**Background**
A university research group works on robots for vineyards and olive groves. It needs a small four-wheeled field rover, battery-electric and unmanned, that carries experimental tools along narrow rows and under low branches. Tractors are too tall for this, and garden machines carry too little. The group builds the rovers itself and lends them to partner farms, about 10 a year.

**Goals**
- Carry 185 kg of tools, bolted on from above with M8 threads, no higher than 650 mm above the ground.
- Drive at 5 km/h.
- With full payload, climb 30% and descend 40%. Stay parked on 40% without power.
- Work 8 hours on one charge at an average draw of 900 W.
- Keep all four wheels on the ground where left and right ruts differ by 120 mm in height.
- See ahead and to both sides. Scan distances in a level plane for navigation, and also scan the ground ahead.
- Stop and hold from one button on the machine, without relying on software.

**Constraints**
- Height at most 900 mm. Width at most 1.0 m, also while steering.
- Turn round on a headland within a circle of 4.2 m diameter, measured over the outermost point.
- At least 130 mm of ground clearance anywhere between the wheels.
- At most 170 kg without tools, so that it can be winched up van ramps.
- Soft soil, stones, dust, mud and rain showers, 0 to 40 °C.
- A punctured tyre must be changed in the field without opening the drive.

## Design

**What the slope, the ruts and the day ask for**

I plan with 135 kg for the rover, so 320 kg loaded. A 30% climb then needs 320 × 9.81 × 0.287 = 902 N, or 47 N m at each of four wheels of 209 mm radius, before rolling loss. Holding on 40% needs 61 N m a wheel.

With the load amidships, each axle carries about 1,570 N. My worst structural case puts all of that on one wheel. The cells must also stay put in a 2 g jolt. Eight hours at 900 W is 7.2 kWh.

**Eight cells set the body**

Lead-acid at about 30 Wh/kg would weigh 240 kg, more than the whole rover may. Eight lithium iron phosphate cells of 302 Ah give 25.6 V and 7.73 kWh for 44 kg.

They stand in one layer. A second layer would lift the tool seats from 555 mm to over 750 mm. Eight cells in a single row would lengthen the wheelbase by 147 mm and bring the turning circle to 4.15 m, with almost nothing left. So six cells stand across a narrow spine and one sits in a pod on each side.

The frame is welded from 20 × 20 × 2 mm S235 tube, with one cross rail of solid 20 × 20 mm bar, all sawn and drilled in jigs. Bent and flat sheet of 1.5 and 2 mm closes it. At ten a year, laser cutting, a press brake and welding need no dies of our own. Tools stand on six M8 coupling nuts: four on studs in the top rails, two on tabs welded to them. The deck sheet is only squeezed.

**A motor in every wheel**

A central motor with chains would take the room the cells need. Each hub instead holds a 350 W motor and a 24:1 planetary reducer. At the wheel that gives 2.2 × 24 × 0.93 = 49 N m rated and 100 N m peak. The wheel turns at 380°/s, which is 5 km/h.

The axle is held on one side, so the wheel comes off outward with six M6 screws and the hub stays shut. With 1,570 N on one wheel, the axle bends by 1,570 × 72 mm = 113 N m where its flats begin. Its hollow section there has about 730 mm³, so 155 MPa, against a yield point of about 750 MPa for quenched and tempered 42CrMo4. Fatigue at the flats' corners is still to be worked out.

A spring-applied 4 N m brake on each rotor gives 96 N m at the wheel. The front wheels also have 160 mm discs, worked by servos through Bowden cables.

**Steering at the tail**

Skid steering needs no linkage, but turning on the spot at a friction of 0.6 takes 0.6 × 3,140 N × 0.384 m = 723 N m. That is 113 N m a wheel, above the peak. So one axle steers.

The front tyres pass the pods with about 50 mm to spare and would swing into them on lock, so the rear wheels steer. At 36° on the inner wheel and 28° on the outer, all four roll about one centre.

Each knuckle has its own 1,500 N actuator on an 85 mm arm. At full lock that leaves 1,500 × 0.085 × cos 36° = 103 N m. One wheel at peak thrust, 480 N at 117 mm from the kingpin, asks 56 N m. The screw is self-locking, so holding a course takes no current.

The kingpins run in flanged bronze bushes 89 mm apart. With 1,570 N on one wheel each bush takes 2.1 kN, or 14 MPa on 12 × 12 mm. The rear beam is 60 × 60 × 3 mm S355 tube and sees about 27 MPa.

**Four wheels on uneven ground**

A rigid chassis lifts a wheel in the first rut. Four sprung arms would do the job with four times the joints. I let the front axle rock on one 25 mm shaft, ±12.3°, which allows 151 mm between left and right wheels.

The axle is two 8 × 50 mm S355 bars, closed by 10 mm wheel plates and carried by two flange bearings. With one wheel taking everything, the bars see 1,570 N × 248 mm = 389 N m, 195 each. The rear bar has 3,050 mm³ left at its servo window, so 64 MPa.

Rubber buffers end the travel at about 5 kN, and two dampers calm it. At full tilt the tyre still clears the pod by about 14 mm.

**A head that can look level and down**

Four cameras, the computer and a planar lidar sit in a head on the nose. The lidar tilts through 123°, from a level scan, down over the ground ahead, to a steep one. A hollow in the neck lets it turn without standing further out. The servo is rated at 0.12 N m. The 170 g lidar needs at most 0.05 N m, even with its centre of mass 26 mm off the axis. The housings are sintered in PA12, which suits ten sets of odd shapes.

**Power, stopping and cables**

The drives draw at most 4 × 30 + 2 × 7 = 134 A, behind a 150 A breaker that is also the main switch. One latching button opens a 12 V line. Both 80 A relays then drop out and all four hub brakes fall in, with no software involved.

The main leads run beside the cells behind the right-hand covers. Cables for the wheels, servos and actuators leave through glands in the floors, with slack for tilt and lock and a plug near each consumer. Motor cables go on through the hollow axles.

Cells, motors, reducers, brakes, actuators, damper cartridges, bearings, tyres and electronics are bought, except for three kinds of circuit board that we make.

**Building it and getting back in**

The order is frame and floors, rocking axle with front hubs, power panel, steered axle, cells, tail sides, drive modules, deck and remaining covers, then the head. Set screws clamp the cells once they are in and take up ±3 mm. I have yet to calculate whether clamp and lids hold them in the 2 g jolt. Each drive module stands in two shoes and is held by two screws from above.

Rear axle nuts can be reached only while the knuckle is loose, so a rear hub comes out with its kingpins. I accept that, because tyres do not need it.

**Check against the brief**

- Payload 185 kg: to be tested. The weak spot is the bottom cross rail at the rear shaft hanger, so this one is a solid S235 bar, whose 9 mm bolt holes leave 733 mm³. It takes 1.36 kN: 682 N × 72 mm = 49 N m, or 67 MPa through the bolt holes if the stiff ends count for nothing. With one front wheel hard on its buffer, the same count gives 114 N m, or 155 MPa. Hollow tube like the other rails would see about 290 MPa there, above yield; the bar costs 0.4 kg more. I will measure strain there first, then in the plate that bolts the rear axle to the frame.
- Tool seat up to 650 mm, M8: met, 555 mm.
- 5 km/h: met on level ground.
- 30% climb: missed on long climbs, since rolling loss takes the motors above rated torque; met on firm ground for short ones. About 25% can be kept up. How long are your steepest rows? Long 30% climbs need stronger motors in deeper hubs, and controllers to match; their torque and the hubs' depth have to be worked out from your answer.
- 40% descent: to be tested. At 5 km/h it releases 1,166 N × 1.39 m/s = 1.6 kW, so I must first work out how motors and discs share that heat. Parking on 40%: met on firm ground, 96 against 61 N m a wheel; grip on mud is to be tested.
- 8 hours at 900 W: met with new, warm cells, 8.6 hours. Ageing eats the margin: once 7% is lost, 8 hours needs new or larger cells. How many seasons must a pack last? Near 0 °C it is to be tested.
- Ruts of 120 mm: met with one axle in them at a time, 151 mm at the front wheels and 133 mm at the narrower rear ones. Ruts that slope opposite ways under the two axles can lift a wheel, as 120 mm each way asks for 21° of tilt. This stays open: do yours do that? If so, buffers and pods must make room, the dampers need more stroke, and the axle bars must be reshaped to clear the floor.
- Vision and scanning: met by layout; the neck hides the level scan to the rear, and the lidar's arms hide part of it on both sides. Can your navigation spare these sectors? If not, the lidar's mount must change.
- Stop button: met on firm ground, by relays and springs alone, with the same 96 N m a wheel.
- Height 900 mm: met, 780 mm. Width 1.0 m: met, about 0.85 m straight and 0.91 m with the rear wheels on full lock.
- Turning circle 4.2 m: met, about 3.7 m.
- Clearance 130 mm: met unloaded, 149 mm under the lower kingpins. How far the tyres flatten with the payload is to be measured; beyond 18 mm the lower kingpins need flatter heads.
- Mass 170 kg: estimated at 135 kg, to be weighed.
- Soft soil, stones, mud, rain, dust and 0 to 40 °C: to be tested.
- Tyre change: met, six M6 screws with the hub shut.

The rocking axle gives the body no roll support at the front until a buffer touches. Side slopes with tall tools therefore need a test before a limit is set, and protection against tipping there is missed so far. Before any loan, a sideways tilt switch in the 12 V stop line must be fitted and tested: it must halt the rover short of that limit, yet pass the 11° lean of a 120 mm rut, which may cap the height of tools. As the halt locks all four wheels, a held radio override of this switch alone must let the rover back out. The switch's angle, its damping against jolts and the override's circuit have to be worked out. The model does not have these changes yet: it still shows the 350 W motors with their present hubs and controllers, and it lacks the tilt switch and its override.

design.py (build123d, millimetres) builds the pieces and their assembly, and ends with product, the parts list, where each made piece names the folder of its shop programs. Its other words: bodies: what moves as one, the first standing still; joins: how the copies of a body hold; joints: a tree, each at 0 in the pose drawn; stops: copies that meet at the end of a range; loops: pins that close a linkage; couples: gears, screws, belts and cables; rolls: how it runs on the floor; cables: drawn only; order: each copy with the way it comes from, and how far; show: about six seconds of the product at work; along: threaded on before the wire is fixed; carries: the load of its use; yearly: how many are made in a year; spec: the ratings, loads, sizes and flows of such a product; drives: what moves each axis; tools: tool points with their payload. Part 1 of 5:

FILE: design.py
"""Field rover: four geared hub motors, a rocking front axle, steered rear wheels and a sensor head."""

import math

from build123d import *

# x to the rover's left, y from the nose to the tail, z up. Pairs are listed left first.

# Frame
TUBE, TUBE_WALL = 20, 2
LENGTH, HALF, POD_HALF = 900, 120, 230
POD_FRONT, POD_REAR = 220, 524
BOTTOM, TOP = 278, 522
MID = (BOTTOM + TOP) / 2
RAIL_X = HALF - TUBE / 2
RAIL_Z = (BOTTOM + TUBE / 2, TOP - TUBE / 2)
POST = TOP - BOTTOM - 2 * TUBE
POD_Y = (POD_FRONT + TUBE / 2, POD_REAR - TUBE / 2)
TAB, TAB_T = 22, 8
RIVET_NUT, RIVET_NUT_LENGTH = 7, 12  # M5, wherever a screw goes into a tube's wall
BOLT_X = HALF - TUBE - TAB / 2
BOLT_Z = (BOTTOM + TUBE + TAB / 2, TOP - TUBE - TAB / 2)
VENT = 4  # lets the air out of tubes that welding closes
CRUSH_SLEEVE, SLEEVE_HOLE = (9, 12), 12.1  # keeps a bolt from crushing its tube; welded in and dressed flush
STUD_THREAD = 8  # the sleeves in the top rails are tapped for their studs
MOUNT_TUBE, MOUNT_WALL, MOUNT_LENGTH, MOUNT_Z, MOUNT_HOLES = 15, 1.5, 107, (366, 478), (58, 94)

# Battery: 302 Ah prismatic cells with M6 terminals
CELL_W, CELL_T, CELL_H, POLE_H, POLE_PITCH = 174, 72, 204, 3, 123
SEPARATOR, LINK_T, LINK_W = 1.5, 2, 20
FLOOR_LINER, SIDE_LINER, POD_LINER, OUTER_LINER, END_LINER, LINER_H = 4, 12, 9, 4, 8, 208
PAD, PAD_GAP = (170, 50, 4), 3  # foam, squeezed by a quarter: it keeps the clamp tight as the cells swell
CLAMP_STRIP, CLAMP_Z = (196, 20, 5), (345, 435)  # set screws push the liners home once the cells are in
CLAMP_SCREW, CLAMP_PLAY, CLAMP_TRAVEL = 16, 3, 7  # the stack may be 3 longer or shorter than drawn
LONG_CHOCK, SHORT_CHOCK, CHOCK_PLAY, LINER_EARS, LINER_EAR = 81, 60, 0.25, (320, 424), 26
LID_T, LID_PAD, LID_PAD_X, POD_PAD_Y, LID_TUCK = 6, (16, 64, 10), 38, 24, 9  # the lids cover the poles and hold the cells down
LID_ROD, LID_ROD_X, LID_ROD_PITCH, LID_ROD_ROOM = 230, 92.5, 189, 10
ACRYLIC, PARTITION_T, MOUNT_GAP, INSERT, WAVE_WASHER = 6, 8, 35, 5, 0.5
BAY_FRONT = 169
LINER_FRONT = BAY_FRONT + CLAMP_PLAY + CLAMP_STRIP[2]
PACK_FRONT = LINER_FRONT + POD_LINER + PAD_GAP
CELL_PITCH = CELL_T + SEPARATOR
CELL_Y = [PACK_FRONT + CELL_T / 2 + k * CELL_PITCH for k in range(6)]
PACK_REAR = CELL_Y[-1] + CELL_T / 2
POD_CELL_X = (HALF + POD_HALF - TUBE) / 2
POD_CELL_Y = ((CELL_Y[1] + CELL_Y[2]) / 2, (CELL_Y[2] + CELL_Y[3]) / 2)
POD_ROOM = POD_REAR - POD_FRONT - 2 * TUBE - 1
PACK_Y, POD_MID = (PACK_FRONT + PACK_REAR) / 2, (POD_FRONT + POD_REAR) / 2
CELL_Z = BOTTOM + FLOOR_LINER
POLE_Z, LID_Z = CELL_Z + CELL_H + POLE_H, CELL_Z + CELL_H + LID_PAD[2]
LONG_LINK = math.hypot(POD_CELL_X - POLE_PITCH / 2, (POLE_PITCH - CELL_PITCH) / 2)
BAY_REAR = PACK_REAR + PARTITION_T + MOUNT_GAP + ACRYLIC
RING_Y = (TUBE / 2, BAY_FRONT - TUBE / 2, BAY_REAR + TUBE / 2, LENGTH - TUBE / 2)

# Covers
SHEET, BEND_R, FLOOR_T = 1.5, 2, 2
EDGE_BREAK = 0.3  # on the cut edges of covers, floors and axle bars that a hand meets
SKIRT = 280  # lower edge of the side covers
BEVEL = 31  # the slant between a side and its shoulder
DECK, DECK_SEAM, SEAM_GAP = TOP + SHEET, 137, 1
SEAM_STRIP = (198, 18)  # laps the seam from below
BELLY = BOTTOM - FLOOR_T
STRIP_FRONT, DOOR_FRONT, DOOR_TOP = 255, 340, 518
NOSE_BOLT_Y, SHOULDER_BOLT_X, STRIP_BOLT_Y, DOOR_BOLT_Y = (37, 124), 188, 305, (361, 493)
TAIL_BOLT_Y, TWIN_BOLT_Y, MAST_Y = (720, 869), 749, 656
POD_LUG_Y, POD_LUG_Z, POD_LUG_W, POD_LUG_H = 247, 466, 36, 42
SOCKET_Y, SOCKET_Z, SOCKET_PITCH = 76, (441, 382), 27  # XT60E panel sockets
DOOR_SOCKET, GASKET = (491, 354), 1
WINDOW_Y, WINDOW_Z, WINDOW_RAIL = (715, 899), (360, 462), 14
WINDOW_SCREW_Y = (735, 865)
WHIP = (168, 474)
STOP_BUTTON, MAST_LEAD, GROMMET_HOLE = (-56, 452), (655, 456), 6
HEAD_ROD_Y = (37, 116)
DECK_SCREW_Y, DECK_STUD_Y, DECK_SOCKET_Y = 516, 720, 869
COUPLER, DECK_WASHER = 30, 1.6
PUCK = (8, 515)
RACK_Z, RACK_LENGTH, RACK_BAR, LAMP_Z = 406, 242, 250, 342
FLOOR_SCREWS = [(RAIL_X, y) for y in (190, 372, 555, 660)] + [(POD_HALF - TUBE / 2, y) for y in (300, 444)]
TAIL_FLOOR_SCREW_Y = 720
AIR_SLOT_X, AIR_SLOT_Y, FILTER = range(-30, 71, 12), (100, 838), (120, 56, 6)  # air comes in through the floors
AIR_VENT, NOSE_VENT, TAIL_VENT = 44, (74, 452), (24, 452)  # and leaves through two hooded vents
GLAND_X, GLAND_Y, GLAND_HOLE, GLAND_H, GLAND_THREAD = 25, (52, 764), 25.5, 24, 9  # M25

# Wheels: 16x6.50-8 tyres; a wheel's z runs outward from the middle of its tyre, its x upward
TYRE_R, LUGS, LUG_PHASE = 209, 16, 14.5
RIM_SEAT_R, RIM_LIP_R, RIM_WELL_R, RIM_HALF, RIM_FLANGE = 101.5, 113, 92, 29, 10
FRONT_Y, FRONT_X, REAR_Y, REAR_X = 135, 355, 902, 312
HUB_R, HUB_FACE, CAP_R, CAP_FACE = 68, 42, 31, 69
# Inside the hub
AXLE_END, AXLE_SHOULDER, AXLE_FLATS, CARRIER_PLATE = -102, -72, 16, 10
BOSS_FACE, COVER_FACE, INNER_BEARING_Z, COVER_Z, SHELL_Z, RIM_Z = -62, -47, -48, -36, -30, -18
FLANGE_R, HUB_BOLT_R, DISC_BOLT_R = 83, 76, 22  # disc: six M5 on the standard 44 circle
MOUTH_R, SHELL_BORE_R, RING_R, RING_Z, RING_SCREW_Z, RING_POCKET_R, SHELL_FLOOR, END_FLOAT = 64, 61, 60, 13, 26, 57, 40, 0.2
STATOR_Z, ROTOR_BEARING_Z, CARRIER_Z, CIRCLIP_Z, OUTER_BEARING_Z = -19, -6, 24, 46, 52
STACK_Z, STACK, STATOR_R, MAGNET_RING_R = -34, 18, 48, 55
AIR_GAP, ROTOR_MAGNET_T, ROTOR_MAGNET_GAP = 0.6, 2, 5
SEAT_6004, SEAT_6002 = 20.987, 15.987  # N7, for bearings with C3 clearance; tight in aluminium up to 70 C, and retaining compound holds the rings beyond that
HUB_BRAKE_Z, HUB_BRAKE_R, HUB_BRAKE_BOLT_R, HUB_BRAKE_TORQUE = -12, 48, 21.5, 4
KEY_W, KEY_L, KEY_Z, KEY_FLOOR = 6, 20, 35, 6  # DIN 6885 A; two keys share the reducer's 100 N m
STATOR_FLAT, SUN_LUG_R, SUN_LUG = 11, 18, 4
CABLE_BORE, CABLE_EXIT, CABLE_EXIT_L, CABLE_EXIT_Z = 9, 8, 13, -26.5
RATIO, MOTOR_RATED, MOTOR_PEAK, EFFICIENCY = 24, 2.2, 4.5, 0.93
CALLIPER_UP, CALLIPER_PIVOT, CALLIPER_LEVER = 43, 80, 36
CALLIPER_HOLES = [(CALLIPER_UP, -25), (CALLIPER_UP, -76)]  # IS 2000 front mount: 51 apart, 49.7 and 87.3 from the axle

# Rocking front axle
BAR_T, BAR_H, BAR_GAP = 8, 50, 78
BAR_HALF = FRONT_X + AXLE_SHOULDER - CARRIER_PLATE
BAR_FRONT, BAR_REAR = FRONT_Y - BAR_GAP / 2 - BAR_T, FRONT_Y + BAR_GAP / 2 + BAR_T
BAR_HOLE, BAR_HOLES = 8.5, (135, 165, 195, 225)
FLANGE_PITCH, FLANGE_T = 99, 13  # UCFL205
TIE_ROD, TIE_ROD_TIP = 235, -18
SHAFT_D, SHAFT_LENGTH, SHAFT_TIP, SHAFT_CHAMFER = 25, 368, -143, 1
HANGER_T, HANGER_HALF, HANGER_STEM, HANGER_FLANGE, HANGER_BOLT_X, HANGER_BOLT_IN = 28, 40, 22, 30, 28, 8
THRUST_SPACER, SHAFT_FLOAT = (26, 32), 0.2  # two tubes shut the front bearing's ring in between the hangers
BUFFER, BUFFER_BASE, BUFFER_X, BUFFER_BOLT_X = (26, 66, 20), (70, 76, 2), 107, 26  # it meets the floor flat, under the bottom rail
TILT = 12.3
SERVO_X, BRAKE_WIRE_R, BRAKE_WIRE_OUT, CABLE_STOP_X = 108, 10.8, 16.5, 142
SERVO_WINDOW = (41, 22, 2)  # length, height and corner radius, in the rear bar
DAMPER_D, DAMPER_WALL, DAMPER_BEND_R, DAMPER_STROKE = 25, 1.5, 50, 120  # the buffer ends the travel with 5 of the stroke to spare
DAMPER_TOP = (HALF + SHEET + 5, NOSE_BOLT_Y[1], BOLT_Z[1])
DAMPER_TIP, DAMPER_TIP_R, DAMPER_FLAT, DAMPER_TAPER, DAMPER_CARTRIDGE = 17, 15, 18, 30, 156
DAMPER_OFFSET, DAMPER_KNEE_DROP = DAMPER_D / 2 - DAMPER_WALL, 58
DAMPER_RUN, DAMPER_DROP = BAR_HOLES[-1] - DAMPER_TOP[0] - DAMPER_OFFSET, BOLT_Z[1] - DAMPER_KNEE_DROP - TYRE_R
DAMPER_ANGLE, DAMPER_LENGTH = math.atan2(DAMPER_RUN, DAMPER_DROP), math.hypot(DAMPER_RUN, DAMPER_DROP)
DAMPER_EYE, DAMPER_SLEEVE = 20, 14

# Steered rear axle
BEAM, BEAM_WALL, BEAM_HALF, BEAM_Z = 60, 3, 138, 200
KINGPIN_X, EAR_T, EAR_OUT, LUG_T, GUSSET_T = 195, 10, 36, 12, 5
BUSH_FLANGE, KINGPIN_FLOAT = 2, 0.3
THRUST = BUSH_FLANGE + KINGPIN_FLOAT
KNUCKLE_W = 50
KNUCKLE_REACH = REAR_X + AXLE_SHOULDER - CARRIER_PLATE - KINGPIN_X
LUG_REACH = KINGPIN_X - BEAM_HALF - CARRIER_PLATE
STEER_ARM, STROKE, ACTUATOR_MID, ACTUATOR_Z = 85, 100, 280, 193
ARM_TOP = TYRE_R - EAR_OUT + EAR_T
CLEVIS_W, CLEVIS_GAP, CLEVIS_THROAT, JAW_T = 24, 20.6, 25, 8  # holds an actuator's pin at both ends
SADDLE_T, SADDLE_FRONT, SADDLE_BOLT_Y, WEB_X = 8, 785, 800, 98

MODULE_L, MODULE_W, PLY, MODULE_X = 204.83, 119.67, 4, 16
CONTROLLER, CONTROLLER_AT = (100, 50, 34), (45, 31)
ROOF_Z = 2 * PLY + CONTROLLER[2]
MODULE_TOP = ROOF_Z + 2 * PLY
FAN, FAN_X = 80, -58
FIN_L, FIN_H = 70, ROOF_Z - 3 * PLY
FINS = [(-58, 50, 0), (-58, -50, 0), (-52, 16, -12), (-52, -16, 12)]
MODULE_SCREWS = [(x, y) for x in (-92, -16) for y in (-36, 36)]
MODULE_HOLES_X, MODULE_FOOT, MODULE_FLANGE, CLINCH_HOLE = (0, 50), 288, 19, 6.4
SHOE_X, SHOE_Z, SHOE_SLOT = (-16, 48), (279, 285.5, 294), 2.4
BOARD_T, STANDOFF = 1.6, 8
CONTROL_BOARD, CONTROL_AT = (52, 76), (12, -20)
CONVERTER_BOARD, CONVERTER_AT = (52, 37), (12, 39)
BOARD_INSET, BOARD_HOLE = 3.5, 2.2
POWER_BOARD, POWER_T, POWER_TONGUE, POWER_SLOT, POWER_X = (100, 52), 2.4, 92, 2.9, (42, 72)
PROBE_X = 58
# The middles of the boards' plugs and terminals
POWER_PLUGS = {"in": (36, 37.7), "out": (-36, 37.7), "ribbon": (-42, 5), "reverse": (-46, 15)}
CONTROL_PLUGS = {"5 V": (-9.5, -31.5), "12 V": (9.5, -31.5), "power 1": (20.5, 0), "power 2": (20.5, 16), "link": (0, 32), "servos": (20.5, -15), "probes": (-20.5, -2.5), "fan": (-20.5, 20.5),
                 "brakes": (-20.5, 28), "serial": (20.5, -25), "radio": (20.5, 27.3)}
CONVERTER_PLUGS = {"link": (0, -13.7), "motor 1": (-12.2, 14), "motor 2": (1.2, 14), "steering": (21.5, 0)}

# Power parts: body length, width and height; each has an ear at both ends
EAR, EAR_H = 12, 5
BMS, BREAKER, CONVERTER = (162, 102, 18), (74, 48, 34), (72, 46, 22)
FUSE_BOX, STEER_DRIVER, RECEIVER = (92, 46, 55), (62, 44, 22), (30, 36, 20)
BMS_AT, CONVERTERS_AT = (38, 0), [(38, 0), (-12, -48)]  # the metal cases stand clear of the bus bars' inserts, which are live and go through the mount
BREAKER_AT, BREAKER_LEVER, BREAKER_STUD = (80, 392), (36, 24), 24  # the main switch, worked from outside the right nose side
BUS_BAR, BUS_BARS_AT, BUS_FIX, BUS_POLE = (90, 15, 6), [(-80, -52), (-45, -52)], 38, 16
LUG_OFFSET, LUG_BARREL = 13, 16
MOUNT_BOLT_X, MOUNT_SLOT, PARTITION_SLOT = 70, (-50, 52, 72, 88), (68, 92, 44, 18)
FUSE_BOX_AT, STEER_DRIVER_AT, RECEIVER_AT = [(-73, 85), (-73, 816)], (10, 724), (-73, 730)
MAGNET_X, MAGNET_D, MAGNET_FOOT = 22, 20, 10
CHARGE_PLUG_AT, CHARGE_FUSE_AT = (462, 400), (462, 454)

# Head
BRACKET_T, BRACKET_HALF, BRACKET_Y, BRACKET_TOP = 2, 86, (12, 132), 635
BRACKET_FOOT = DECK + DECK_WASHER + COUPLER + 2
BRACKET_HOLE, BRACKET_HOLE_X, BRACKET_HOLE_Z, TAPE_W = 48, 44, 595, 32
NECK_HALF, NECK_REAR, NECK_KNEE, NECK_SLOPE, NECK_SCREW_X, NECK_SCREW_Y = 76, 146, (55, 654), 25, 81, (58, 108)
HEAD_WALL, SEAM = 3, 0.3
HOOD_HALF, HOOD_Z, HOOD_TOP, HOOD_CHIN, HOOD_BROW, HOOD_REAR = 93, 730, 780, -35, (-53, 776), 148
HOOD_SLOPE = math.degrees(math.atan2(HOOD_CHIN - HOOD_BROW[0], HOOD_BROW[1] - HOOD_Z))
CAMERA_X, CAMERA_UP, SIDE_CAMERA, LENS = 29, 18, (56, 755), 18
VISOR_UP, VISOR_H, SKYLIGHT, SKYLIGHT_Y = 41, 12, (132, 112), 76
HOOD_SCREWS = [(x, y) for x in (-85, 85) for y in (-22, 140)]
NECK_TOP_SCREWS = [(x, y) for x in (-63, 63) for y in (36, 137)]
PANEL_SCREW_X, PANEL_SCREW_UP = 68, (20, 48, 65)
SWITCH_Y, SWITCH_Z, HEAD_PLUG_Y = (79, 98), 707, 121
COMPUTER_AT, COMPUTER_HOLES = (16, 80), (58, 86)
USB_HUB, ACCELERATOR, SENSOR_UNIT = (26, 52, 14), (65, 30, 8), (56, 30, 16)
USB_HUB_AT, ACCELERATOR_AT, SENSOR_UNIT_AT = (-68, 103), (38, 5), (-40, 5)
LIDAR_UP, LIDAR_OUT, LIDAR_R, LIDAR_BACK, LIDAR_H = 49, 38, 35, 26, 50
LIDAR_SWEEP, LIDAR_LEAD = 45, (-42, 73)  # the hollow in which the lidar turns level, and the hole for its lead
YOKE_NEAR, YOKE_FAR, YOKE_T, YOKE_HALF, YOKE_RING, YOKE_TAIL = 40, -50, 4, 10, 34, (22, -46)
YOKE_BORE = 52  # leaves a land 1.3 high at the foot of the hollow
CATCH, CATCH_AT = (14, 12), (122, 22)
COVER_TIP_R = 0.6  # the two pointed front corners of a neck cover are rounded
SKYLIGHT_DEEP, SKYLIGHT_SEAL, SKYLIGHT_GAP = 5, 3, 2.5

X, Y, Z = Vector(1, 0, 0), Vector(0, 1, 0), Vector(0, 0, 1)
SIDES = (1, -1)


def at(origin, z=Z, x=None):
    """The place with this origin, z axis and x axis."""
    return Plane(origin, x_dir=x, z_dir=z).location


def both(points):
    """The points and their mirror images across x = 0."""
    return [(s * x, *rest) for x, *rest in points for s in SIDES]


def corners(length, width):
    return [(a * length / 2, b * width / 2) for a in SIDES for b in SIDES]


def ring_of(radius, count, start=0):
    return [(radius * math.cos(a), radius * math.sin(a)) for a in (math.radians(start + k * 360 / count) for k in range(count))]


def block(x0, x1, y0, y1, z0, z1):
    return Solid.make_box(x1 - x0, y1 - y0, z1 - z0, Plane((x0, y0, z0)))


def pin(d, start, way, length):
    return Solid.make_cylinder(d / 2, length, Plane(start, z_dir=way))


def shape(points, radius=0):
    """A polygon; radius rounds all its corners, and a third number rounds that corner alone."""
    with BuildSketch(mode=Mode.PRIVATE) as s:
        flat = [p[:2] for p in points]
        turn = sum(a[0] * b[1] - a[1] * b[0] for a, b in zip(flat, flat[1:] + flat[:1]))
        Polygon(*(flat if turn > 0 else flat[::-1]), align=None)
        for x, y, *r in points:
            if r or radius:
                fillet(s.vertices().sort_by_distance((x, y, 0))[0], r[0] if r else radius)
    return s.sketch


def panel(x0, x1, y0, y1, radius=2):
    return shape([(x0, y0), (x1, y0), (x1, y1), (x0, y1)], radius)


def window(x, y, length, width, radius=1):
    return panel(x - length / 2, x + length / 2, y - width / 2, y + width / 2, radius)


def tangent_lug(half, reach, radius):
    """A lug from a straight root at x = reach to a round end about the origin."""
    a = math.atan2(half, reach) + math.acos(radius / math.hypot(half, reach))
    x, y = radius * math.cos(a), radius * math.sin(a)
    return shape([(reach, -half), (reach, half), (x, y), (x, -y)]) + Face(Wire.make_circle(radius))


def plate(outline, thickness, holes=(), cuts=()):
    """A flat piece on z = 0 with round holes (x, y, d) and other cut-outs."""
    with BuildPart() as p:
        with BuildSketch():
            add(outline)
            for x, y, d in holes:
                with Locations((x, y)):
                    Circle(d / 2, mode=Mode.SUBTRACT)
            for cut in cuts:
                add(cut, mode=Mode.SUBTRACT)
        extrude(amount=thickness)
    return p.part


def turned(profile, adds=(), cuts=()):
    """A piece revolved about z from (radius, z) points."""
    with BuildPart() as p:
        with BuildSketch(Plane.XZ):
            add(shape(profile))
        revolve(axis=Axis.Z)
        if adds:
            add(list(adds))
        if cuts:
            add(list(cuts), mode=Mode.SUBTRACT)
    return p.part


def built(adds, cuts=()):
    """A bought unit from plain blocks and cylinders."""
    with BuildPart() as p:
        for solid in adds:
            add(solid)
        if cuts:
            add(list(cuts), mode=Mode.SUBTRACT)
    return p.part


def sleeve(bore, outside, length, z=0):
    return turned([(bore / 2, z), (outside / 2, z), (outside / 2, z + length), (bore / 2, z + length)])


def prism(outline, z0, z1, plane=Plane.XY):
    return Solid.extrude(plane.offset(z0) * outline.face(), plane.z_dir * (z1 - z0))


def hexagon(flats, z0, z1):
    return prism(shape(ring_of(flats / math.sqrt(3), 6)), z0, z1)


def box_tube(length, holes=(), width=TUBE, height=TUBE, wall=TUBE_WALL):
    """A length of steel box tube along x from 0, with holes (start, way, d, depth)."""
    with BuildPart() as p:
        with BuildSketch(Plane.YZ):
            RectangleRounded(width, height, wall + 0.5)
            RectangleRounded(width - 2 * wall, height - 2 * wall, 0.5, mode=Mode.SUBTRACT)
        extrude(amount=length)
        for start, way, d, depth in holes:
            add(pin(d, start, way, depth), mode=Mode.SUBTRACT)
    return p.part


def folded(path, thickness, radius):
    """The section of a bent sheet: path is its underside, and the metal lies to the right of it."""
    points = [Vector(*p) for p in path]
    ways = [(b - a).normalized() for a, b in zip(points, points[1:])]
    rights = [w.cross(Z) for w in ways]
    under, over = [path[0]], [tuple(points[0] + rights[0] * thickness)[:2]]
    for k in range(1, len(path) - 1):
        toward_metal = ways[k - 1].cross(ways[k]).Z < 0
        mitre = (rights[k - 1] + rights[k]) * (thickness / (1 + rights[k - 1].dot(rights[k])))
        under.append((*path[k], radius + thickness * toward_metal))
        over.append((*tuple(points[k] + mitre)[:2], radius + thickness * (not toward_metal)))
    return shape(under + [path[-1], tuple(points[-1] + rights[-1] * thickness)[:2]] + over[::-1])


# ---------------------------------------------------------------- standard parts

CAP_HEADS = {3: (5.5, 2.5), 4: (7, 3), 5: (8.5, 4), 6: (10, 5), 8: (13, 6)}
BUTTON_HEADS = {2: (4, 1.6, 1.3), 3: (5.7, 1.65, 2), 4: (7.6, 2.2, 2.5), 5: (9.5, 2.75, 3), 6: (10.5, 3.3, 4)}
NUTS = {3: (5.5, 2.4), 4: (7, 3.2), 5: (8, 4.7), 6: (10, 5.2), 8: (13, 6.8), 12: (18, 10.8), 20: (30, 18)}
LOCK_NUTS = {3: 4, 4: 5, 5: 6.2, 6: 7, 8: 9.2, 12: 14.4}


def shank(d, length):
    return [(0, -length), (d / 2 - 0.4, -length), (d / 2, 0.4 - length), (d / 2, 0)]


def make_cap_screw(d, length):
    head, key = CAP_HEADS[d]
    return turned(shank(d, length) + [(head / 2, 0), (head / 2, 0.9 * d), (head / 2 - 0.1 * d, d), (0, d)], cuts=[hexagon(key, 0.45 * d, d)])


def make_button_screw(d, length):
    head, high, key = BUTTON_HEADS[d]
    return turned(shank(d, length) + [(head / 2, 0), (head / 2, 0.2 * high), (0.4 * head, 0.65 * high), (0.25 * head, high), (0, high)], cuts=[hexagon(key, 0.4 * high, high)])


def make_hex_bolt(d, length):
    return built([hexagon(NUTS[d][0], 0, 0.66 * d), pin(d, (0, 0, 0), -Z, length)])


def make_tapping_screw(d, length):
    return turned([(0, -length), (0.1 * d, -length), (d / 2, 0.8 * d - length), (d / 2, 0), (0.95 * d, 0), (0.95 * d, 0.45 * d), (0.6 * d, 0.83 * d), (0, 0.83 * d)])


def make_rod(d, length):
    return turned(shank(d, length) + [(0, 0)])


def make_set_screw(d, length):
    return turned(shank(d, length) + [(0, 0)], cuts=[hexagon(d / 2, -d / 2, 0)])


def make_nut(d, flats=None, high=None):
    flats, high = (flats, high) if flats else NUTS[d]
    return built([hexagon(flats, 0, high)], [pin(d, (0, 0, 0), Z, high)])


def make_lock_nut(d):
    flats, high = NUTS[d]
    return built([hexagon(flats, 0, high), Solid.make_cone(0.47 * flats, 0.4 * flats, LOCK_NUTS[d] - high, Plane((0, 0, high)))], [pin(d, (0, 0, 0), Z, LOCK_NUTS[d])])


def make_rivet_nut():
    return sleeve(5, RIVET_NUT, RIVET_NUT_LENGTH)


def make_clinch_nut():
    return turned([(2.5, -0.9), (CLINCH_HOLE / 2, -0.9), (CLINCH_HOLE / 2, 0), (4.35, 0), (4.35, 2), (2.5, 2)])


def make_shoulder_screw(d, length, thread, thread_length, head):
    """ISO 7379; z = 0 is the shoulder's seat."""
    r, top = d / 2 - 0.02, length + 0.7 * d
    return turned([(0, -thread_length), (thread / 2, -thread_length), (thread / 2, 0), (r, 0), (r, length), (head / 2, length), (head / 2, top), (0, top)], cuts=[hexagon(d / 2, length + 2, top)])


def make_grommet():
    r = GROMMET_HOLE / 2
    return turned([(1.5, -1.5), (r + 0.8, -1.5), (r + 0.8, 0), (r, 0), (r, SHEET), (r + 1.5, SHEET), (r + 1.5, SHEET + 1.5), (1.5, SHEET + 1.5)])


def make_gland():
    body = [hexagon(29, 0, 6), hexagon(27, 6, GLAND_H - 4), Solid.make_cone(13, 11, 4, Plane((0, 0, GLAND_H - 4))), pin(25, (0, 0, 0), -Z, GLAND_THREAD)]
    return built(body, [pin(18, (0, 0, -GLAND_THREAD), Z, GLAND_H + GLAND_THREAD)])


def make_inline_plug(d, length):
    """A mated pair of sealed, keyed plugs along z."""
    r = d / 2
    return turned([(0, 0), (0.65 * r, 0), (r, 0.2 * length), (r, 0.8 * length), (0.65 * r, length), (0, length)], cuts=[sleeve(d - 1, d + 1, 0.6, length / 2)])


# ---------------------------------------------------------------- frame

def upright(x, d):
    return (x, 0, -TUBE / 2), Z, d, TUBE


def underside(x, d):
    return (x, 0, -TUBE / 2), Z, d, TUBE_WALL + 3


TOP_RAIL_HOLES = [upright(y, SLEEVE_HOLE) for y in POD_Y]
BOTTOM_RAIL_HOLES = [upright(SADDLE_BOLT_Y, SLEEVE_HOLE)] + [underside(y, RIVET_NUT) for x, y in FLOOR_SCREWS + [(RAIL_X, TAIL_FLOOR_SCREW_Y)] if x == RAIL_X]
POD_RAIL_HOLES = [underside(y - POD_FRONT, RIVET_NUT) for x, y in FLOOR_SCREWS if x != RAIL_X]
CROSS = 2 * (HALF - TUBE)
MOUNT_BOLT_HOLES = [((CROSS / 2 + s * MOUNT_BOLT_X, -TUBE / 2, 0), Y, 4.5, TUBE) for s in SIDES]
CROSS_RAIL_HOLES = [upright(CROSS / 2 + s * HANGER_BOLT_X, SLEEVE_HOLE) for s in SIDES] + MOUNT_BOLT_HOLES  # the bottom cross rails carry the axles
TOP_CROSS_RAIL_HOLES = MOUNT_BOLT_HOLES + [hole for x in MODULE_HOLES_X for hole in (underside(CROSS / 2 + x, 5.5), ((CROSS / 2 + x, 0, TUBE / 2), -Z, 11, TUBE_WALL + 3))]  # a module's screws lie inside the tube
VENT_HOLES = [underside(40, VENT)]
SIDE_MOUNT_HOLES = [((x, -MOUNT_TUBE / 2, 0), Y, 6.6, MOUNT_TUBE) for x in MOUNT_HOLES]
POD_CROSS = POD_HALF - TUBE - HALF


def make_top_rail():
    return box_tube(LENGTH, TOP_RAIL_HOLES)


def make_bottom_rail():
    return box_tube(LENGTH, BOTTOM_RAIL_HOLES)


def make_cross_rail():
    return box_tube(CROSS, CROSS_RAIL_HOLES)


def make_solid_cross_rail():
    """Carries the rear shaft hanger; a tube would yield here when a front wheel is hard on its buffer."""
    return plate(window(0, 0, CROSS, TUBE, 0), TUBE, [(s * HANGER_BOLT_X, 0, 9) for s in SIDES])


def make_top_cross_rail():
    return box_tube(CROSS, TOP_CROSS_RAIL_HOLES)


def make_post():
    return box_tube(POST, VENT_HOLES)


def make_pod_rail():
    return box_tube(POD_REAR - POD_FRONT, POD_RAIL_HOLES)


def make_pod_cross():
    return box_tube(POD_CROSS, VENT_HOLES)


def make_side_mount():
    return box_tube(MOUNT_LENGTH, SIDE_MOUNT_HOLES, MOUNT_TUBE, MOUNT_TUBE, MOUNT_WALL)


def make_crush_sleeve():
    return sleeve(*CRUSH_SLEEVE, TUBE)


def make_stud_sleeve():
    """Welded into a top rail and tapped M8: it holds its stud upright and against turning while the deck is off."""
    return sleeve(STUD_THREAD, CRUSH_SLEEVE[1], TUBE)


def make_tab():
    """Tapped M8 for a cover screw or a clamp screw; its +x edge is welded to a rail."""
    h = TAB / 2
    return plate(shape([(h, -h), (h, h), (-h, h, 5), (-h, -h, 5)]), TAB_T, [(0, 0, 8)])


def make_module_shoe():
    """Welded to a bottom cross rail; the foot of a module's plate drops in behind its hook."""
    low, floor, top = SHOE_Z
    return plate(shape([(0, low), (11, low), (11, top, 2), (5, top), (SHOE_SLOT, MODULE_FOOT + 3), (SHOE_SLOT, floor), (0, floor)]), 3)


def make_pod_lug():
    """A spare fixing point on the pod's front post."""
    return plate(window(0, 0, POD_LUG_W, POD_LUG_H, 4), 3, [(3, 0, 6)])


# ---------------------------------------------------------------- covers: heights are measured from the middle of the body

LOW, HIGH = SKIRT - MID, TOP - MID
BOLT_V = [z - MID for z in BOLT_Z]
OUTER, POD_OUTER = HALF + SHEET, POD_HALF + SHEET
NOSE_PATH = [(HALF, 0), (HALF, POD_FRONT - BEVEL), (HALF + BEVEL, POD_FRONT), (POD_OUTER, POD_FRONT)]
TAIL_PATH = [(POD_OUTER, POD_REAR), (HALF + BEVEL, POD_REAR), (HALF, POD_REAR + BEVEL), (HALF, LENGTH)]
WINDOW_SCREWS = [(y, z) for z in (WINDOW_Z[0] + WINDOW_RAIL / 2, WINDOW_Z[1] - WINDOW_RAIL / 2) for y in WINDOW_SCREW_Y]


def socket_cut(y, v):
    """The opening and the two M3 holes of an XT60E socket."""
    return [(y + s * SOCKET_PITCH / 2, v, 3.4) for s in SIDES], window(y, v, 19, 12)


def side_cover(path, side, side_holes, side_cuts, shoulder_holes):
    """A side with its slant and shoulder, bent from one sheet."""
    with BuildPart() as p:
        with BuildSketch(Plane.XY.offset(LOW)):
            add(folded(path, SHEET, BEND_R))
        extrude(amount=HIGH - LOW)
        add([pin(d, (HALF - 1, y, v), X, SHEET + 2) for y, v, d in side_holes], mode=Mode.SUBTRACT)
        for cut in side_cuts:
            add(prism(cut, HALF - 1, OUTER + 1, Plane.YZ), mode=Mode.SUBTRACT)
        add([pin(d, (x, 0, v), Y, LENGTH) for x, v, d in shoulder_holes], mode=Mode.SUBTRACT)
        if side < 0:
            mirror(about=Plane.YZ, mode=Mode.REPLACE)
    return p.part


def nose_side(side, more_holes, cuts):
    holes = [(y, v, 9) for y in NOSE_BOLT_Y for v in BOLT_V] + more_holes
    return side_cover(NOSE_PATH, side, holes, cuts, [(SHOULDER_BOLT_X, v, 9) for v in BOLT_V])


def tail_side(side, more_side, more_shoulder):
    holes = [(y, v, 9) for y in TAIL_BOLT_Y for v in BOLT_V] + [(TWIN_BOLT_Y, BOLT_V[1], 9)] + [(y, z - MID, 3.4) for y, z in WINDOW_SCREWS] + more_side
    cuts = [window(RING_Y[2], z - MID, MOUNT_TUBE + 2, MOUNT_TUBE + 2) for z in MOUNT_Z]
    cuts.append(panel(WINDOW_SCREW_Y[0], WINDOW_SCREW_Y[1], WINDOW_Z[0] + 18 - MID, WINDOW_Z[1] - 18 - MID, 6))
    return side_cover(TAIL_PATH, side, holes, cuts, [(SHOULDER_BOLT_X, v, 9) for v in BOLT_V] + more_shoulder)


def make_left_nose_side():
    sockets = [socket_cut(SOCKET_Y, z - MID) for z in SOCKET_Z]
    return nose_side(1, [hole for holes, _ in sockets for hole in holes], [cut for _, cut in sockets])


def vent_cut(across, z):
    return window(across, z - MID, AIR_VENT, AIR_VENT, 2)


def make_right_nose_side():
    y, v = BREAKER_AT[0], BREAKER_AT[1] - MID
    return nose_side(-1, ear_holes(BREAKER, y, v, True, 4.5), [window(y, v, BREAKER_LEVER[0] + 1, BREAKER_LEVER[1] + 1, 4), vent_cut(*NOSE_VENT)])


def make_air_vent():
    """Snaps into its opening; z = 0 is the inside of the sheet, and y is up."""
    half, rim = AIR_VENT / 2, AIR_VENT / 2 + 4
    hood = prism(shape([(rim, SHEET), (rim, SHEET + 3), (-rim, SHEET + 13), (-rim, SHEET)]), -rim, rim, Plane.YZ)
    barbs = [block(s * half - 0.5, s * half + 0.5, -6, 6, -2, 0) for s in SIDES]
    hollow = prism(shape([(half - 2, SHEET), (half - 2, SHEET + 2), (-rim, SHEET + 11), (-rim, SHEET + 1.5), (2 - half, SHEET + 1.5), (2 - half, SHEET)]), 2 - half, half - 2, Plane.YZ)
    return built([hood, prism(window(0, 0, AIR_VENT - 0.4, AIR_VENT - 0.4, 2), -6, SHEET), *barbs], [hollow, block(2 - half, half - 2, 2 - half, half - 2, -6, SHEET)])


def make_left_tail_side():
    return tail_side(1, [], [(WHIP[0], WHIP[1] - MID, 6.5)])


def make_right_tail_side():
    return tail_side(-1, [(MAST_Y, BOLT_V[1], 9), (MAST_LEAD[0], MAST_LEAD[1] - MID, GROMMET_HOLE)], [])


END_HOLES = both([(BOLT_X, v, 9) for v in BOLT_V])


def make_nose_plate():
    return plate(panel(-OUTER, OUTER, LOW, HIGH, 1), SHEET, END_HOLES)


def make_tail_plate():
    return plate(panel(-OUTER, OUTER, LOW, HIGH, 1), SHEET, END_HOLES + [(STOP_BUTTON[0], STOP_BUTTON[1] - MID, 22.5)], [vent_cut(*TAIL_VENT)])


def make_side_strip():
    front, rear, top = STRIP_FRONT, DOOR_FRONT - 0.5, DOOR_TOP - MID
    notch, low, high = POD_LUG_Y + POD_LUG_W / 2 + 1, POD_LUG_Z - POD_LUG_H / 2 - 1 - MID, POD_LUG_Z + POD_LUG_H / 2 + 1 - MID
    outline = shape([(front, LOW, 2), (rear, LOW), (rear, top), (front, top, 4), (front, high), (notch, high, 2), (notch, low, 2), (front, low)])
    return plate(outline, SHEET, [(STRIP_BOLT_Y, v, 9) for v in BOLT_V])


def side_door(holes, cuts):
    return plate(panel(DOOR_FRONT, POD_REAR - 0.3, LOW, DOOR_TOP - MID, 1), SHEET, [(y, v, 9) for y in DOOR_BOLT_Y for v in BOLT_V] + holes, cuts)


def make_left_door():
    y, v = DOOR_SOCKET[0], DOOR_SOCKET[1] - MID
    return side_door([(y, v + s * SOCKET_PITCH / 2, 3.4) for s in SIDES], [window(y, v, 12, 19)])


def make_right_door():
    return side_door([], [])


def make_window_pane():
    return plate(panel(*WINDOW_Y, WINDOW_Z[0] - MID, WINDOW_Z[1] - MID), 3, [(y, z - MID, 3.6) for y, z in WINDOW_SCREWS])


def make_window_rail():
    return plate(panel(*WINDOW_Y, -WINDOW_RAIL / 2, WINDOW_RAIL / 2), 2, [(y, 0, 3.4) for y in WINDOW_SCREW_Y])


def make_nose_deck():
    return plate(panel(-OUTER, OUTER, -SHEET, DECK_SEAM - SEAM_GAP / 2, 1), SHEET, both([(BOLT_X, y, 9) for y in HEAD_ROD_Y]))


def make_main_deck():
    front, rear, slant = POD_FRONT - SHEET, POD_REAR + SHEET, BEVEL - 1
    half = [(OUTER, DECK_SEAM + SEAM_GAP / 2), (OUTER, front - slant), (OUTER + slant, front), (POD_OUTER, front), (POD_OUTER, rear), (OUTER + slant, rear), (OUTER, rear + slant), (OUTER, LENGTH + SHEET)]
    holes = both([(BOLT_X, y, 9) for y in (DECK_SCREW_Y, DECK_STUD_Y, DECK_SOCKET_Y)] + [(RAIL_X, y, 9) for y in POD_Y])
    return plate(shape(half + [(-x, y) for x, y in half[::-1]], 1.5), SHEET, holes)


def make_seam_strip():
    return plate(window(0, 0, *SEAM_STRIP, 2), SHEET)


def make_seam_seal():
    """Lies on the strip and the rails; the two decks squeeze it by a sixth."""
    return built([block(-OUTER, OUTER, -0.6 * SEAM_GAP, 0.6 * SEAM_GAP, 0, SHEET)])


def ear_holes(size, x, y, along_x=False, d=INSERT):
    """The two fixing holes of a power part."""
    reach = (size[0] + EAR) / 2
    return [(x + s * reach * along_x, y + s * reach * (not along_x), d) for s in SIDES]


def air_slots(y):
    return [window(x, y, 5, 44, 2) for x in AIR_SLOT_X]


def make_floor_filter():
    return built([prism(window(0, 0, *FILTER[:2], 3), 0, FILTER[2])])


NOSE_FLOOR_UNITS = ear_holes(FUSE_BOX, *FUSE_BOX_AT[0], d=4.5)


def make_nose_floor():
    holes = both([(HANGER_BOLT_X, y, 9) for y in RING_Y[:2]] + [(GLAND_X, GLAND_Y[0], GLAND_HOLE)]) + NOSE_FLOOR_UNITS
    return plate(panel(-HALF, HALF, 0, BAY_FRONT), FLOOR_T, holes, air_slots(AIR_SLOT_Y[0]))


POD_ROD_Y = POD_CELL_Y[0] + CELL_W / 2 + CHOCK_PLAY + LID_ROD_ROOM
POD_RODS = [(s * POD_CELL_X, POD_MID + s * (POD_ROD_Y - POD_MID)) for s in SIDES]
LID_RODS = both([(LID_ROD_X, PACK_Y + k * LID_ROD_PITCH) for k in (-1, 0, 1)])


def make_battery_floor():
    half = [(HALF, BAY_FRONT + 0.5), (HALF, POD_FRONT), (POD_HALF, POD_FRONT), (POD_HALF, POD_REAR), (HALF, POD_REAR), (HALF, BAY_REAR - 0.5)]
    return plate(shape(half + [(-x, y) for x, y in half[::-1]], 2), FLOOR_T, both([(x, y, 5.5) for x, y in FLOOR_SCREWS]) + [(*p, RIVET_NUT) for p in LID_RODS + POD_RODS])


SADDLE_BOLTS = both([(RAIL_X, SADDLE_BOLT_Y), (HANGER_BOLT_X, RING_Y[3])])
TAIL_FLOOR_UNITS = ear_holes(FUSE_BOX, *FUSE_BOX_AT[1], d=4.5) + ear_holes(STEER_DRIVER, *STEER_DRIVER_AT, True, 4.5) + ear_holes(RECEIVER, *RECEIVER_AT, d=4.5)


def make_tail_floor():
    holes = [(x, y, 9) for x, y in SADDLE_BOLTS] + both([(RAIL_X, TAIL_FLOOR_SCREW_Y, 5.5), (GLAND_X, GLAND_Y[1], GLAND_HOLE)]) + TAIL_FLOOR_UNITS
    return plate(panel(-HALF, HALF, BAY_REAR, LENGTH), FLOOR_T, holes, air_slots(AIR_SLOT_Y[1]))


DECK_SOCKET = (68, 25, TUBE)
DECK_SOCKET_FRONT = LENGTH + SHEET - DECK_SOCKET[0]
DECK_SOCKET_HOLES = [upright(DECK_SOCKET_Y - DECK_SOCKET_FRONT, SLEEVE_HOLE)]
RACK_ARM_HOLES = [upright(RACK_LENGTH - TUBE / 2, 6.6)]
RACK_BAR_HOLES = [((RACK_BAR / 2 + s * RAIL_X, 0, -12.5), Z, 6.6, 25) for s in SIDES]


def make_deck_socket():
    return box_tube(DECK_SOCKET[0], DECK_SOCKET_HOLES, *DECK_SOCKET[1:])


def make_rack_strap():
    """Bolted over the tail plate; its x runs outward from the bolts."""
    return plate(panel(-12, OUTER - BOLT_X, BOLT_V[0] - 14, BOLT_V[1] + 14, 3), TAB_T, [(0, v, 9) for v in BOLT_V] + [(RAIL_X - BOLT_X, LAMP_Z - MID, 5)])


def make_rack_arm():
    return box_tube(RACK_LENGTH, RACK_ARM_HOLES)


def make_rack_bar():  # its two screws have lock nuts and are only drawn snug, so its tubes need no sleeves
    return box_tube(RACK_BAR, RACK_BAR_HOLES, TUBE, 25)


def make_tail_lamp():
    return built([prism(window(0, 0, 44, 18, 5), 0, 42), pin(5, (0, 0, 0), -Z, TAB_T - 0.5)])


def make_stop_button():
    return turned([(0, -45), (10, -45), (10, -14), (11, -14), (11, 0), (13.5, 0), (13.5, 12), (9, 12), (9, 18), (20, 18), (20, 24), (14, 29), (0, 31)])


def make_panel_socket():
    return built([prism(window(0, 0, 36, 16, 5), 0, 3), prism(window(0, 0, 18.4, 11.4, 2), -12, 5)], [pin(3.2, (s * SOCKET_PITCH / 2, 0, 0), Z, 3) for s in SIDES])


def make_socket_cap():
    """Its z = 0 is the face of the socket's flange."""
    return built([prism(window(0, 0, 21, 16, 3), 0, 5), prism(window(0, 0, 38, 17, 6), 3.2, 5), block(-5, 5, 8, 12, 3.2, 5)], [prism(window(0, 0, 18.4, 11.4, 2), 0, 2)])


def make_open_cap():
    """The same cap flipped up on its tether, with the gasket that lies under the socket's flange."""
    lid = Pos(0, 20, 13) * Rot(-135, 0, 0) * Pos(0, 0, -4) * built([prism(window(0, 0, 21, 16, 3), 0, 5), prism(window(0, 0, 38, 17, 6), 3.2, 5)])
    tether = prism(shape([(7, -GASKET), (10, -GASKET), (16, 8), (14.5, 9), (9, 0), (7, 0)]), -5, 5, Plane.YZ)
    holes = [prism(window(0, 0, 19, 12), -GASKET, 0)] + [pin(3.4, (s * SOCKET_PITCH / 2, 0, 0), -Z, GASKET) for s in SIDES]
    return built([prism(window(0, 0, 36, 16, 5), -GASKET, 0), tether, lid], holes)


def make_plug(length=30, width=16, thick=8):
    return built([prism(window(0, 0, width, thick, 2), 0, length)], [block(-width / 4, width / 4, s * thick / 2 - 0.6, s * thick / 2 + 0.6, 3, length / 3) for s in SIDES])


def make_antenna_puck():
    with BuildPart() as p:
        with BuildSketch():
            RectangleRounded(46, 40, 8)
        extrude(amount=14)
        fillet(p.edges().group_by(Axis.Z)[-1], 4)
    return p.part


def make_whip_antenna():
    """Its stud points to -z and its whip stands along +x."""
    whip = Solid.make_cone(4.5, 2.5, 98, Plane((0, 0, 12), z_dir=X))
    return built([pin(6, (0, 0, 0), -Z, 9), pin(11, (0, 0, 0), Z, 18), whip])


MAST_LENGTH, MAST_D, MAST_LEAN = 246, 22, 21


def make_mast():
    """A fibreglass antenna on a flat foot; it rises along +x from the foot's bolt."""
    foot = prism(panel(-15, 55, -13, 13, 8), 0, 4)
    return built([foot, pin(MAST_D, (22, 0, MAST_D / 2 + 0.5), X, MAST_LENGTH - 24)], [pin(9, (0, 0, 0), Z, 4)])


def make_mast_cap():
    return turned([(MAST_D / 2, 0), (13, 0), (13, 17), (12, 18), (0, 18), (0, 16), (MAST_D / 2, 16)])

# ---------------------------------------------------------------- battery and power parts

def make_cell():
    poles = [(s * POLE_PITCH / 2, 0) for s in SIDES]
    return built([prism(window(0, 0, CELL_W, CELL_T, 3), 0, CELL_H)] + [pin(18, (*p, CELL_H), Z, POLE_H) for p in poles],
                 [pin(6, (*p, CELL_H + POLE_H), -Z, 8) for p in poles] + [prism(window(0, 0, 26, 16, 7), CELL_H - 1, CELL_H)])


def make_cell_separator():
    return plate(window(0, 0, CELL_W, CELL_H), SEPARATOR)


def link(pitch):
    """Tinned braid in a sleeve, pressed solid at both slotted palms."""
    span = pitch / 2 - LINK_W / 2
    bow = shape([(-span, -0.5), (-span / 2, 0.5), (span / 2, 0.5), (span, -0.5), (span, LINK_T + 0.5), (span / 2, LINK_T + 2.5), (-span / 2, LINK_T + 2.5), (-span, LINK_T + 0.5)])
    palms = [prism(window(s * pitch / 2, 0, LINK_W + 1, LINK_W, 4), 0, LINK_T) for s in SIDES]
    return built([prism(bow, -LINK_W / 2, LINK_W / 2, Plane.XZ), *palms], [prism(window(s * pitch / 2, 0, 8.6, 6.6, 3.2), 0, LINK_T) for s in SIDES])


def make_short_link():
    return link(CELL_PITCH)


def make_long_link():
    return link(LONG_LINK)


def make_cable_lug():
    return built([pin(13, (0, 0, 0), Z, LINK_T), block(0, 12, -4, 4, 0, LINK_T), pin(9, (10, 0, LINK_T), X, 12)], [pin(6.4, (0, 0, 0), Z, LINK_T)])


def make_bus_lug():
    return built([pin(13, (0, 0, 0), Z, LINK_T), block(0, LUG_OFFSET, -4, 4, 0, LINK_T), pin(9, (LUG_OFFSET, 0, 0), Z, LUG_BARREL)], [pin(6.4, (0, 0, 0), Z, LINK_T)])


PACK = PACK_REAR - PACK_FRONT - 0.5
CHARGE_PLUG_HOLES, CHARGE_FUSE_HOLES = [(s * 9.5, 0) for s in SIDES], [(s * 25, 0) for s in SIDES]
BULKHEAD = (CROSS - 2, TOP - BOTTOM - 2)


def make_floor_liner():
    return plate(window(0, 0, CROSS - 2 * SIDE_LINER - 0.5, PACK), FLOOR_LINER)


def make_side_liner():
    """Stands between two of the lid's rods."""
    return plate(window(0, 0, LID_ROD_PITCH - LID_ROD_ROOM, LINER_H), SIDE_LINER)


def make_front_liner():
    """Drops in loose; four set screws then push it against the cells."""
    return plate(window(0, 0, CELL_W, LINER_H), POD_LINER)


def make_clamp_strip():
    """Takes the tips of two set screws, and spreads their push over a liner."""
    return plate(window(0, 0, *CLAMP_STRIP[:2], 2), CLAMP_STRIP[2])


def make_cell_pad():
    return plate(window(0, 0, *PAD[:2], 3), PAD[2])


def make_long_chock():
    return plate(panel(0.25 - CELL_T / 2, CELL_T / 2 - 0.25, -LID_ROD_ROOM, LONG_CHOCK - LID_ROD_ROOM, 1), SIDE_LINER, [(0, 0, 10)])


def make_short_chock():
    """Stands between a pod's cell and the steel at its nearer end."""
    return plate(window(0, 0, CELL_T - 0.5, SHORT_CHOCK), END_LINER)


def make_pod_floor_liner():
    return plate(window(0, 0, CELL_T - 0.5, POD_ROOM), FLOOR_LINER, [(0, POD_ROD_Y - POD_MID, 10)])


def make_battery_lid():
    """Two notches let it past the deck's tabs."""
    half, near, far = CROSS / 2 - 1, DECK_SCREW_Y - TAB / 2 - 2, DECK_SCREW_Y + TAB / 2 + 2
    edge = [(half, PACK_FRONT), (half, near), (half - TAB, near), (half - TAB, far), (half, far), (half, PACK_REAR - 0.5)]
    return plate(shape(edge + [(-x, y) for x, y in edge[::-1]], 2), LID_T, [(*p, 5.5) for p in LID_RODS])


def make_pod_lid():
    """One end is tucked under the top pod cross, and a rod holds the other."""
    half = CELL_T / 2 - 1
    return plate(panel(-half, half, POD_FRONT + TUBE - LID_TUCK - POD_ROD_Y, 12), LID_T, [(0, 0, 5.5)])


def make_lid_pad():
    """Bears on a cell's top, between its vent and a pole."""
    return plate(window(0, 0, *LID_PAD[:2], 3), LID_PAD[2])


def make_inner_pod_liner():
    """Two ears bear on the top rail; links and cables pass between them."""
    middle, half, edge, top = POD_MID, POD_ROOM / 2, LINER_H / 2, BULKHEAD[1] - LINER_H / 2
    ears = [(y - middle + s * LINER_EAR / 2, z) for y in LINER_EARS[::-1] for s, z in ((1, edge), (1, top), (-1, top), (-1, edge))]
    holes = [(y - middle + a, z - BOTTOM - edge + b, 2.1) for (y, z), pair in ((CHARGE_PLUG_AT, CHARGE_PLUG_HOLES), (CHARGE_FUSE_AT, CHARGE_FUSE_HOLES)) for a, b in pair]
    return plate(shape([(-half, edge), (-half, -edge), (half, -edge), (half, edge)] + ears, 2), POD_LINER, holes)


def make_outer_pod_liner():
    return plate(window(0, 0, CELL_W, LINER_H), OUTER_LINER)


def make_charge_fuse():
    return built([prism(window(0, 0, 60, 32, 3), 0, 16)], [pin(3.6, (*p, 0), Z, 16) for p in CHARGE_FUSE_HOLES])


def make_charge_plug():
    return built([prism(window(0, 0, 37, 48, 2), 0, 16)], [pin(3.6, (*p, 0), Z, 16) for p in CHARGE_PLUG_HOLES] + [block(s * 9 - 7, s * 9 + 7, 10, 24, 3, 13) for s in SIDES])


MOUNT_BOLTS = both([(MOUNT_BOLT_X, z - MID) for z in RAIL_Z])
BUS_FIX_HOLES = [(x, v + s * BUS_FIX, INSERT) for x, v in BUS_BARS_AT for s in SIDES]
BUS_POLES = [(x, v + s * BUS_POLE) for x, v in BUS_BARS_AT for s in SIDES]
MOUNT_REAR_HOLES = ear_holes(BMS, *BMS_AT) + BUS_FIX_HOLES
MOUNT_FRONT_HOLES = [h for p in CONVERTERS_AT for h in ear_holes(CONVERTER, *p)]


def make_partition():
    """Stands between the last cell and the spacers; the negative lead and the voltage taps pass through it."""
    return plate(window(0, 0, *BULKHEAD, 3), PARTITION_T, cuts=[window(*PARTITION_SLOT, 8)])


def make_power_mount():
    holes = [(x, v, 4.5) for x, v in MOUNT_BOLTS] + MOUNT_REAR_HOLES + MOUNT_FRONT_HOLES + [(x, v, 8) for x, v in BUS_POLES]
    return plate(window(0, 0, *BULKHEAD, 3), ACRYLIC, holes, [window(*MOUNT_SLOT, 8)])


def make_bus_bar():
    return plate(window(0, 0, *BUS_BAR[:2], 2), BUS_BAR[2], [(s * BUS_FIX, 0, 4.5) for s in SIDES] + [(s * BUS_POLE, 0, 6) for s in SIDES])


def power_part(size, ribs=0, extras=()):
    """A cased unit along x with two ears; ribs are its cooling fins or fuses."""
    length, width, high = size
    slots = [block(x - 1.5, x + 1.5, -width / 2, width / 2, high - 4, high) for x in (length * ((k + 1) / (ribs + 1) - 0.5) for k in range(ribs))]
    return built([prism(window(0, 0, length, width, 3), 0, high), prism(window(0, 0, length + 2 * EAR, 14, 4), 0, EAR_H), *extras],
                 [pin(4.5, (x, y, 0), Z, EAR_H) for x, y, _ in ear_holes(size, 0, 0, True)] + slots)


def make_management_unit():
    return power_part(BMS, 9)


def make_breaker():
    """Its gasketed face bears on the cover, and its lever stands outside."""
    lever = [prism(window(0, 0, *BREAKER_LEVER, 4), -5, 0), block(-14, 6, -4, 4, -12, -5), pin(8, (12, 0, -5), -Z, 4)]
    return power_part(BREAKER, 0, lever + [pin(6, (s * BREAKER_STUD, 0, BREAKER[2]), Z, 13) for s in SIDES])


def make_converter():
    return power_part(CONVERTER, 7)


def make_fuse_module():
    return power_part(FUSE_BOX, 8)


def make_steering_driver():
    return power_part(STEER_DRIVER, 6)


def make_receiver():
    return power_part(RECEIVER)


def make_magnet_plate():
    """Stands on its two feet on the nose's bottom rail; the magnets only keep it against the nose plate."""
    half, low = CONVERTER[0] / 2 + EAR + 2, -CONVERTER[1] / 2
    side = [(half - EAR, low), (half - EAR, low - MAGNET_FOOT), (half, low - MAGNET_FOOT), (half, -low)]
    return plate(shape(side + [(-x, y) for x, y in side[::-1]], 2), ACRYLIC, ear_holes(CONVERTER, 0, 0, True) + [(s * MAGNET_X, 0, MAGNET_D + 0.2) for s in SIDES])


# ---------------------------------------------------------------- drive module

def board_holes(size, centre=(0, 0)):
    return [(centre[0] + x, centre[1] + y) for x, y in corners(size[0] - 2 * BOARD_INSET, size[1] - 2 * BOARD_INSET)]


STANDOFFS = board_holes(CONTROL_BOARD, CONTROL_AT) + board_holes(CONVERTER_BOARD, CONVERTER_AT)
FIN_SCREWS = [(x, y) for x, y, _ in FINS[:2]]
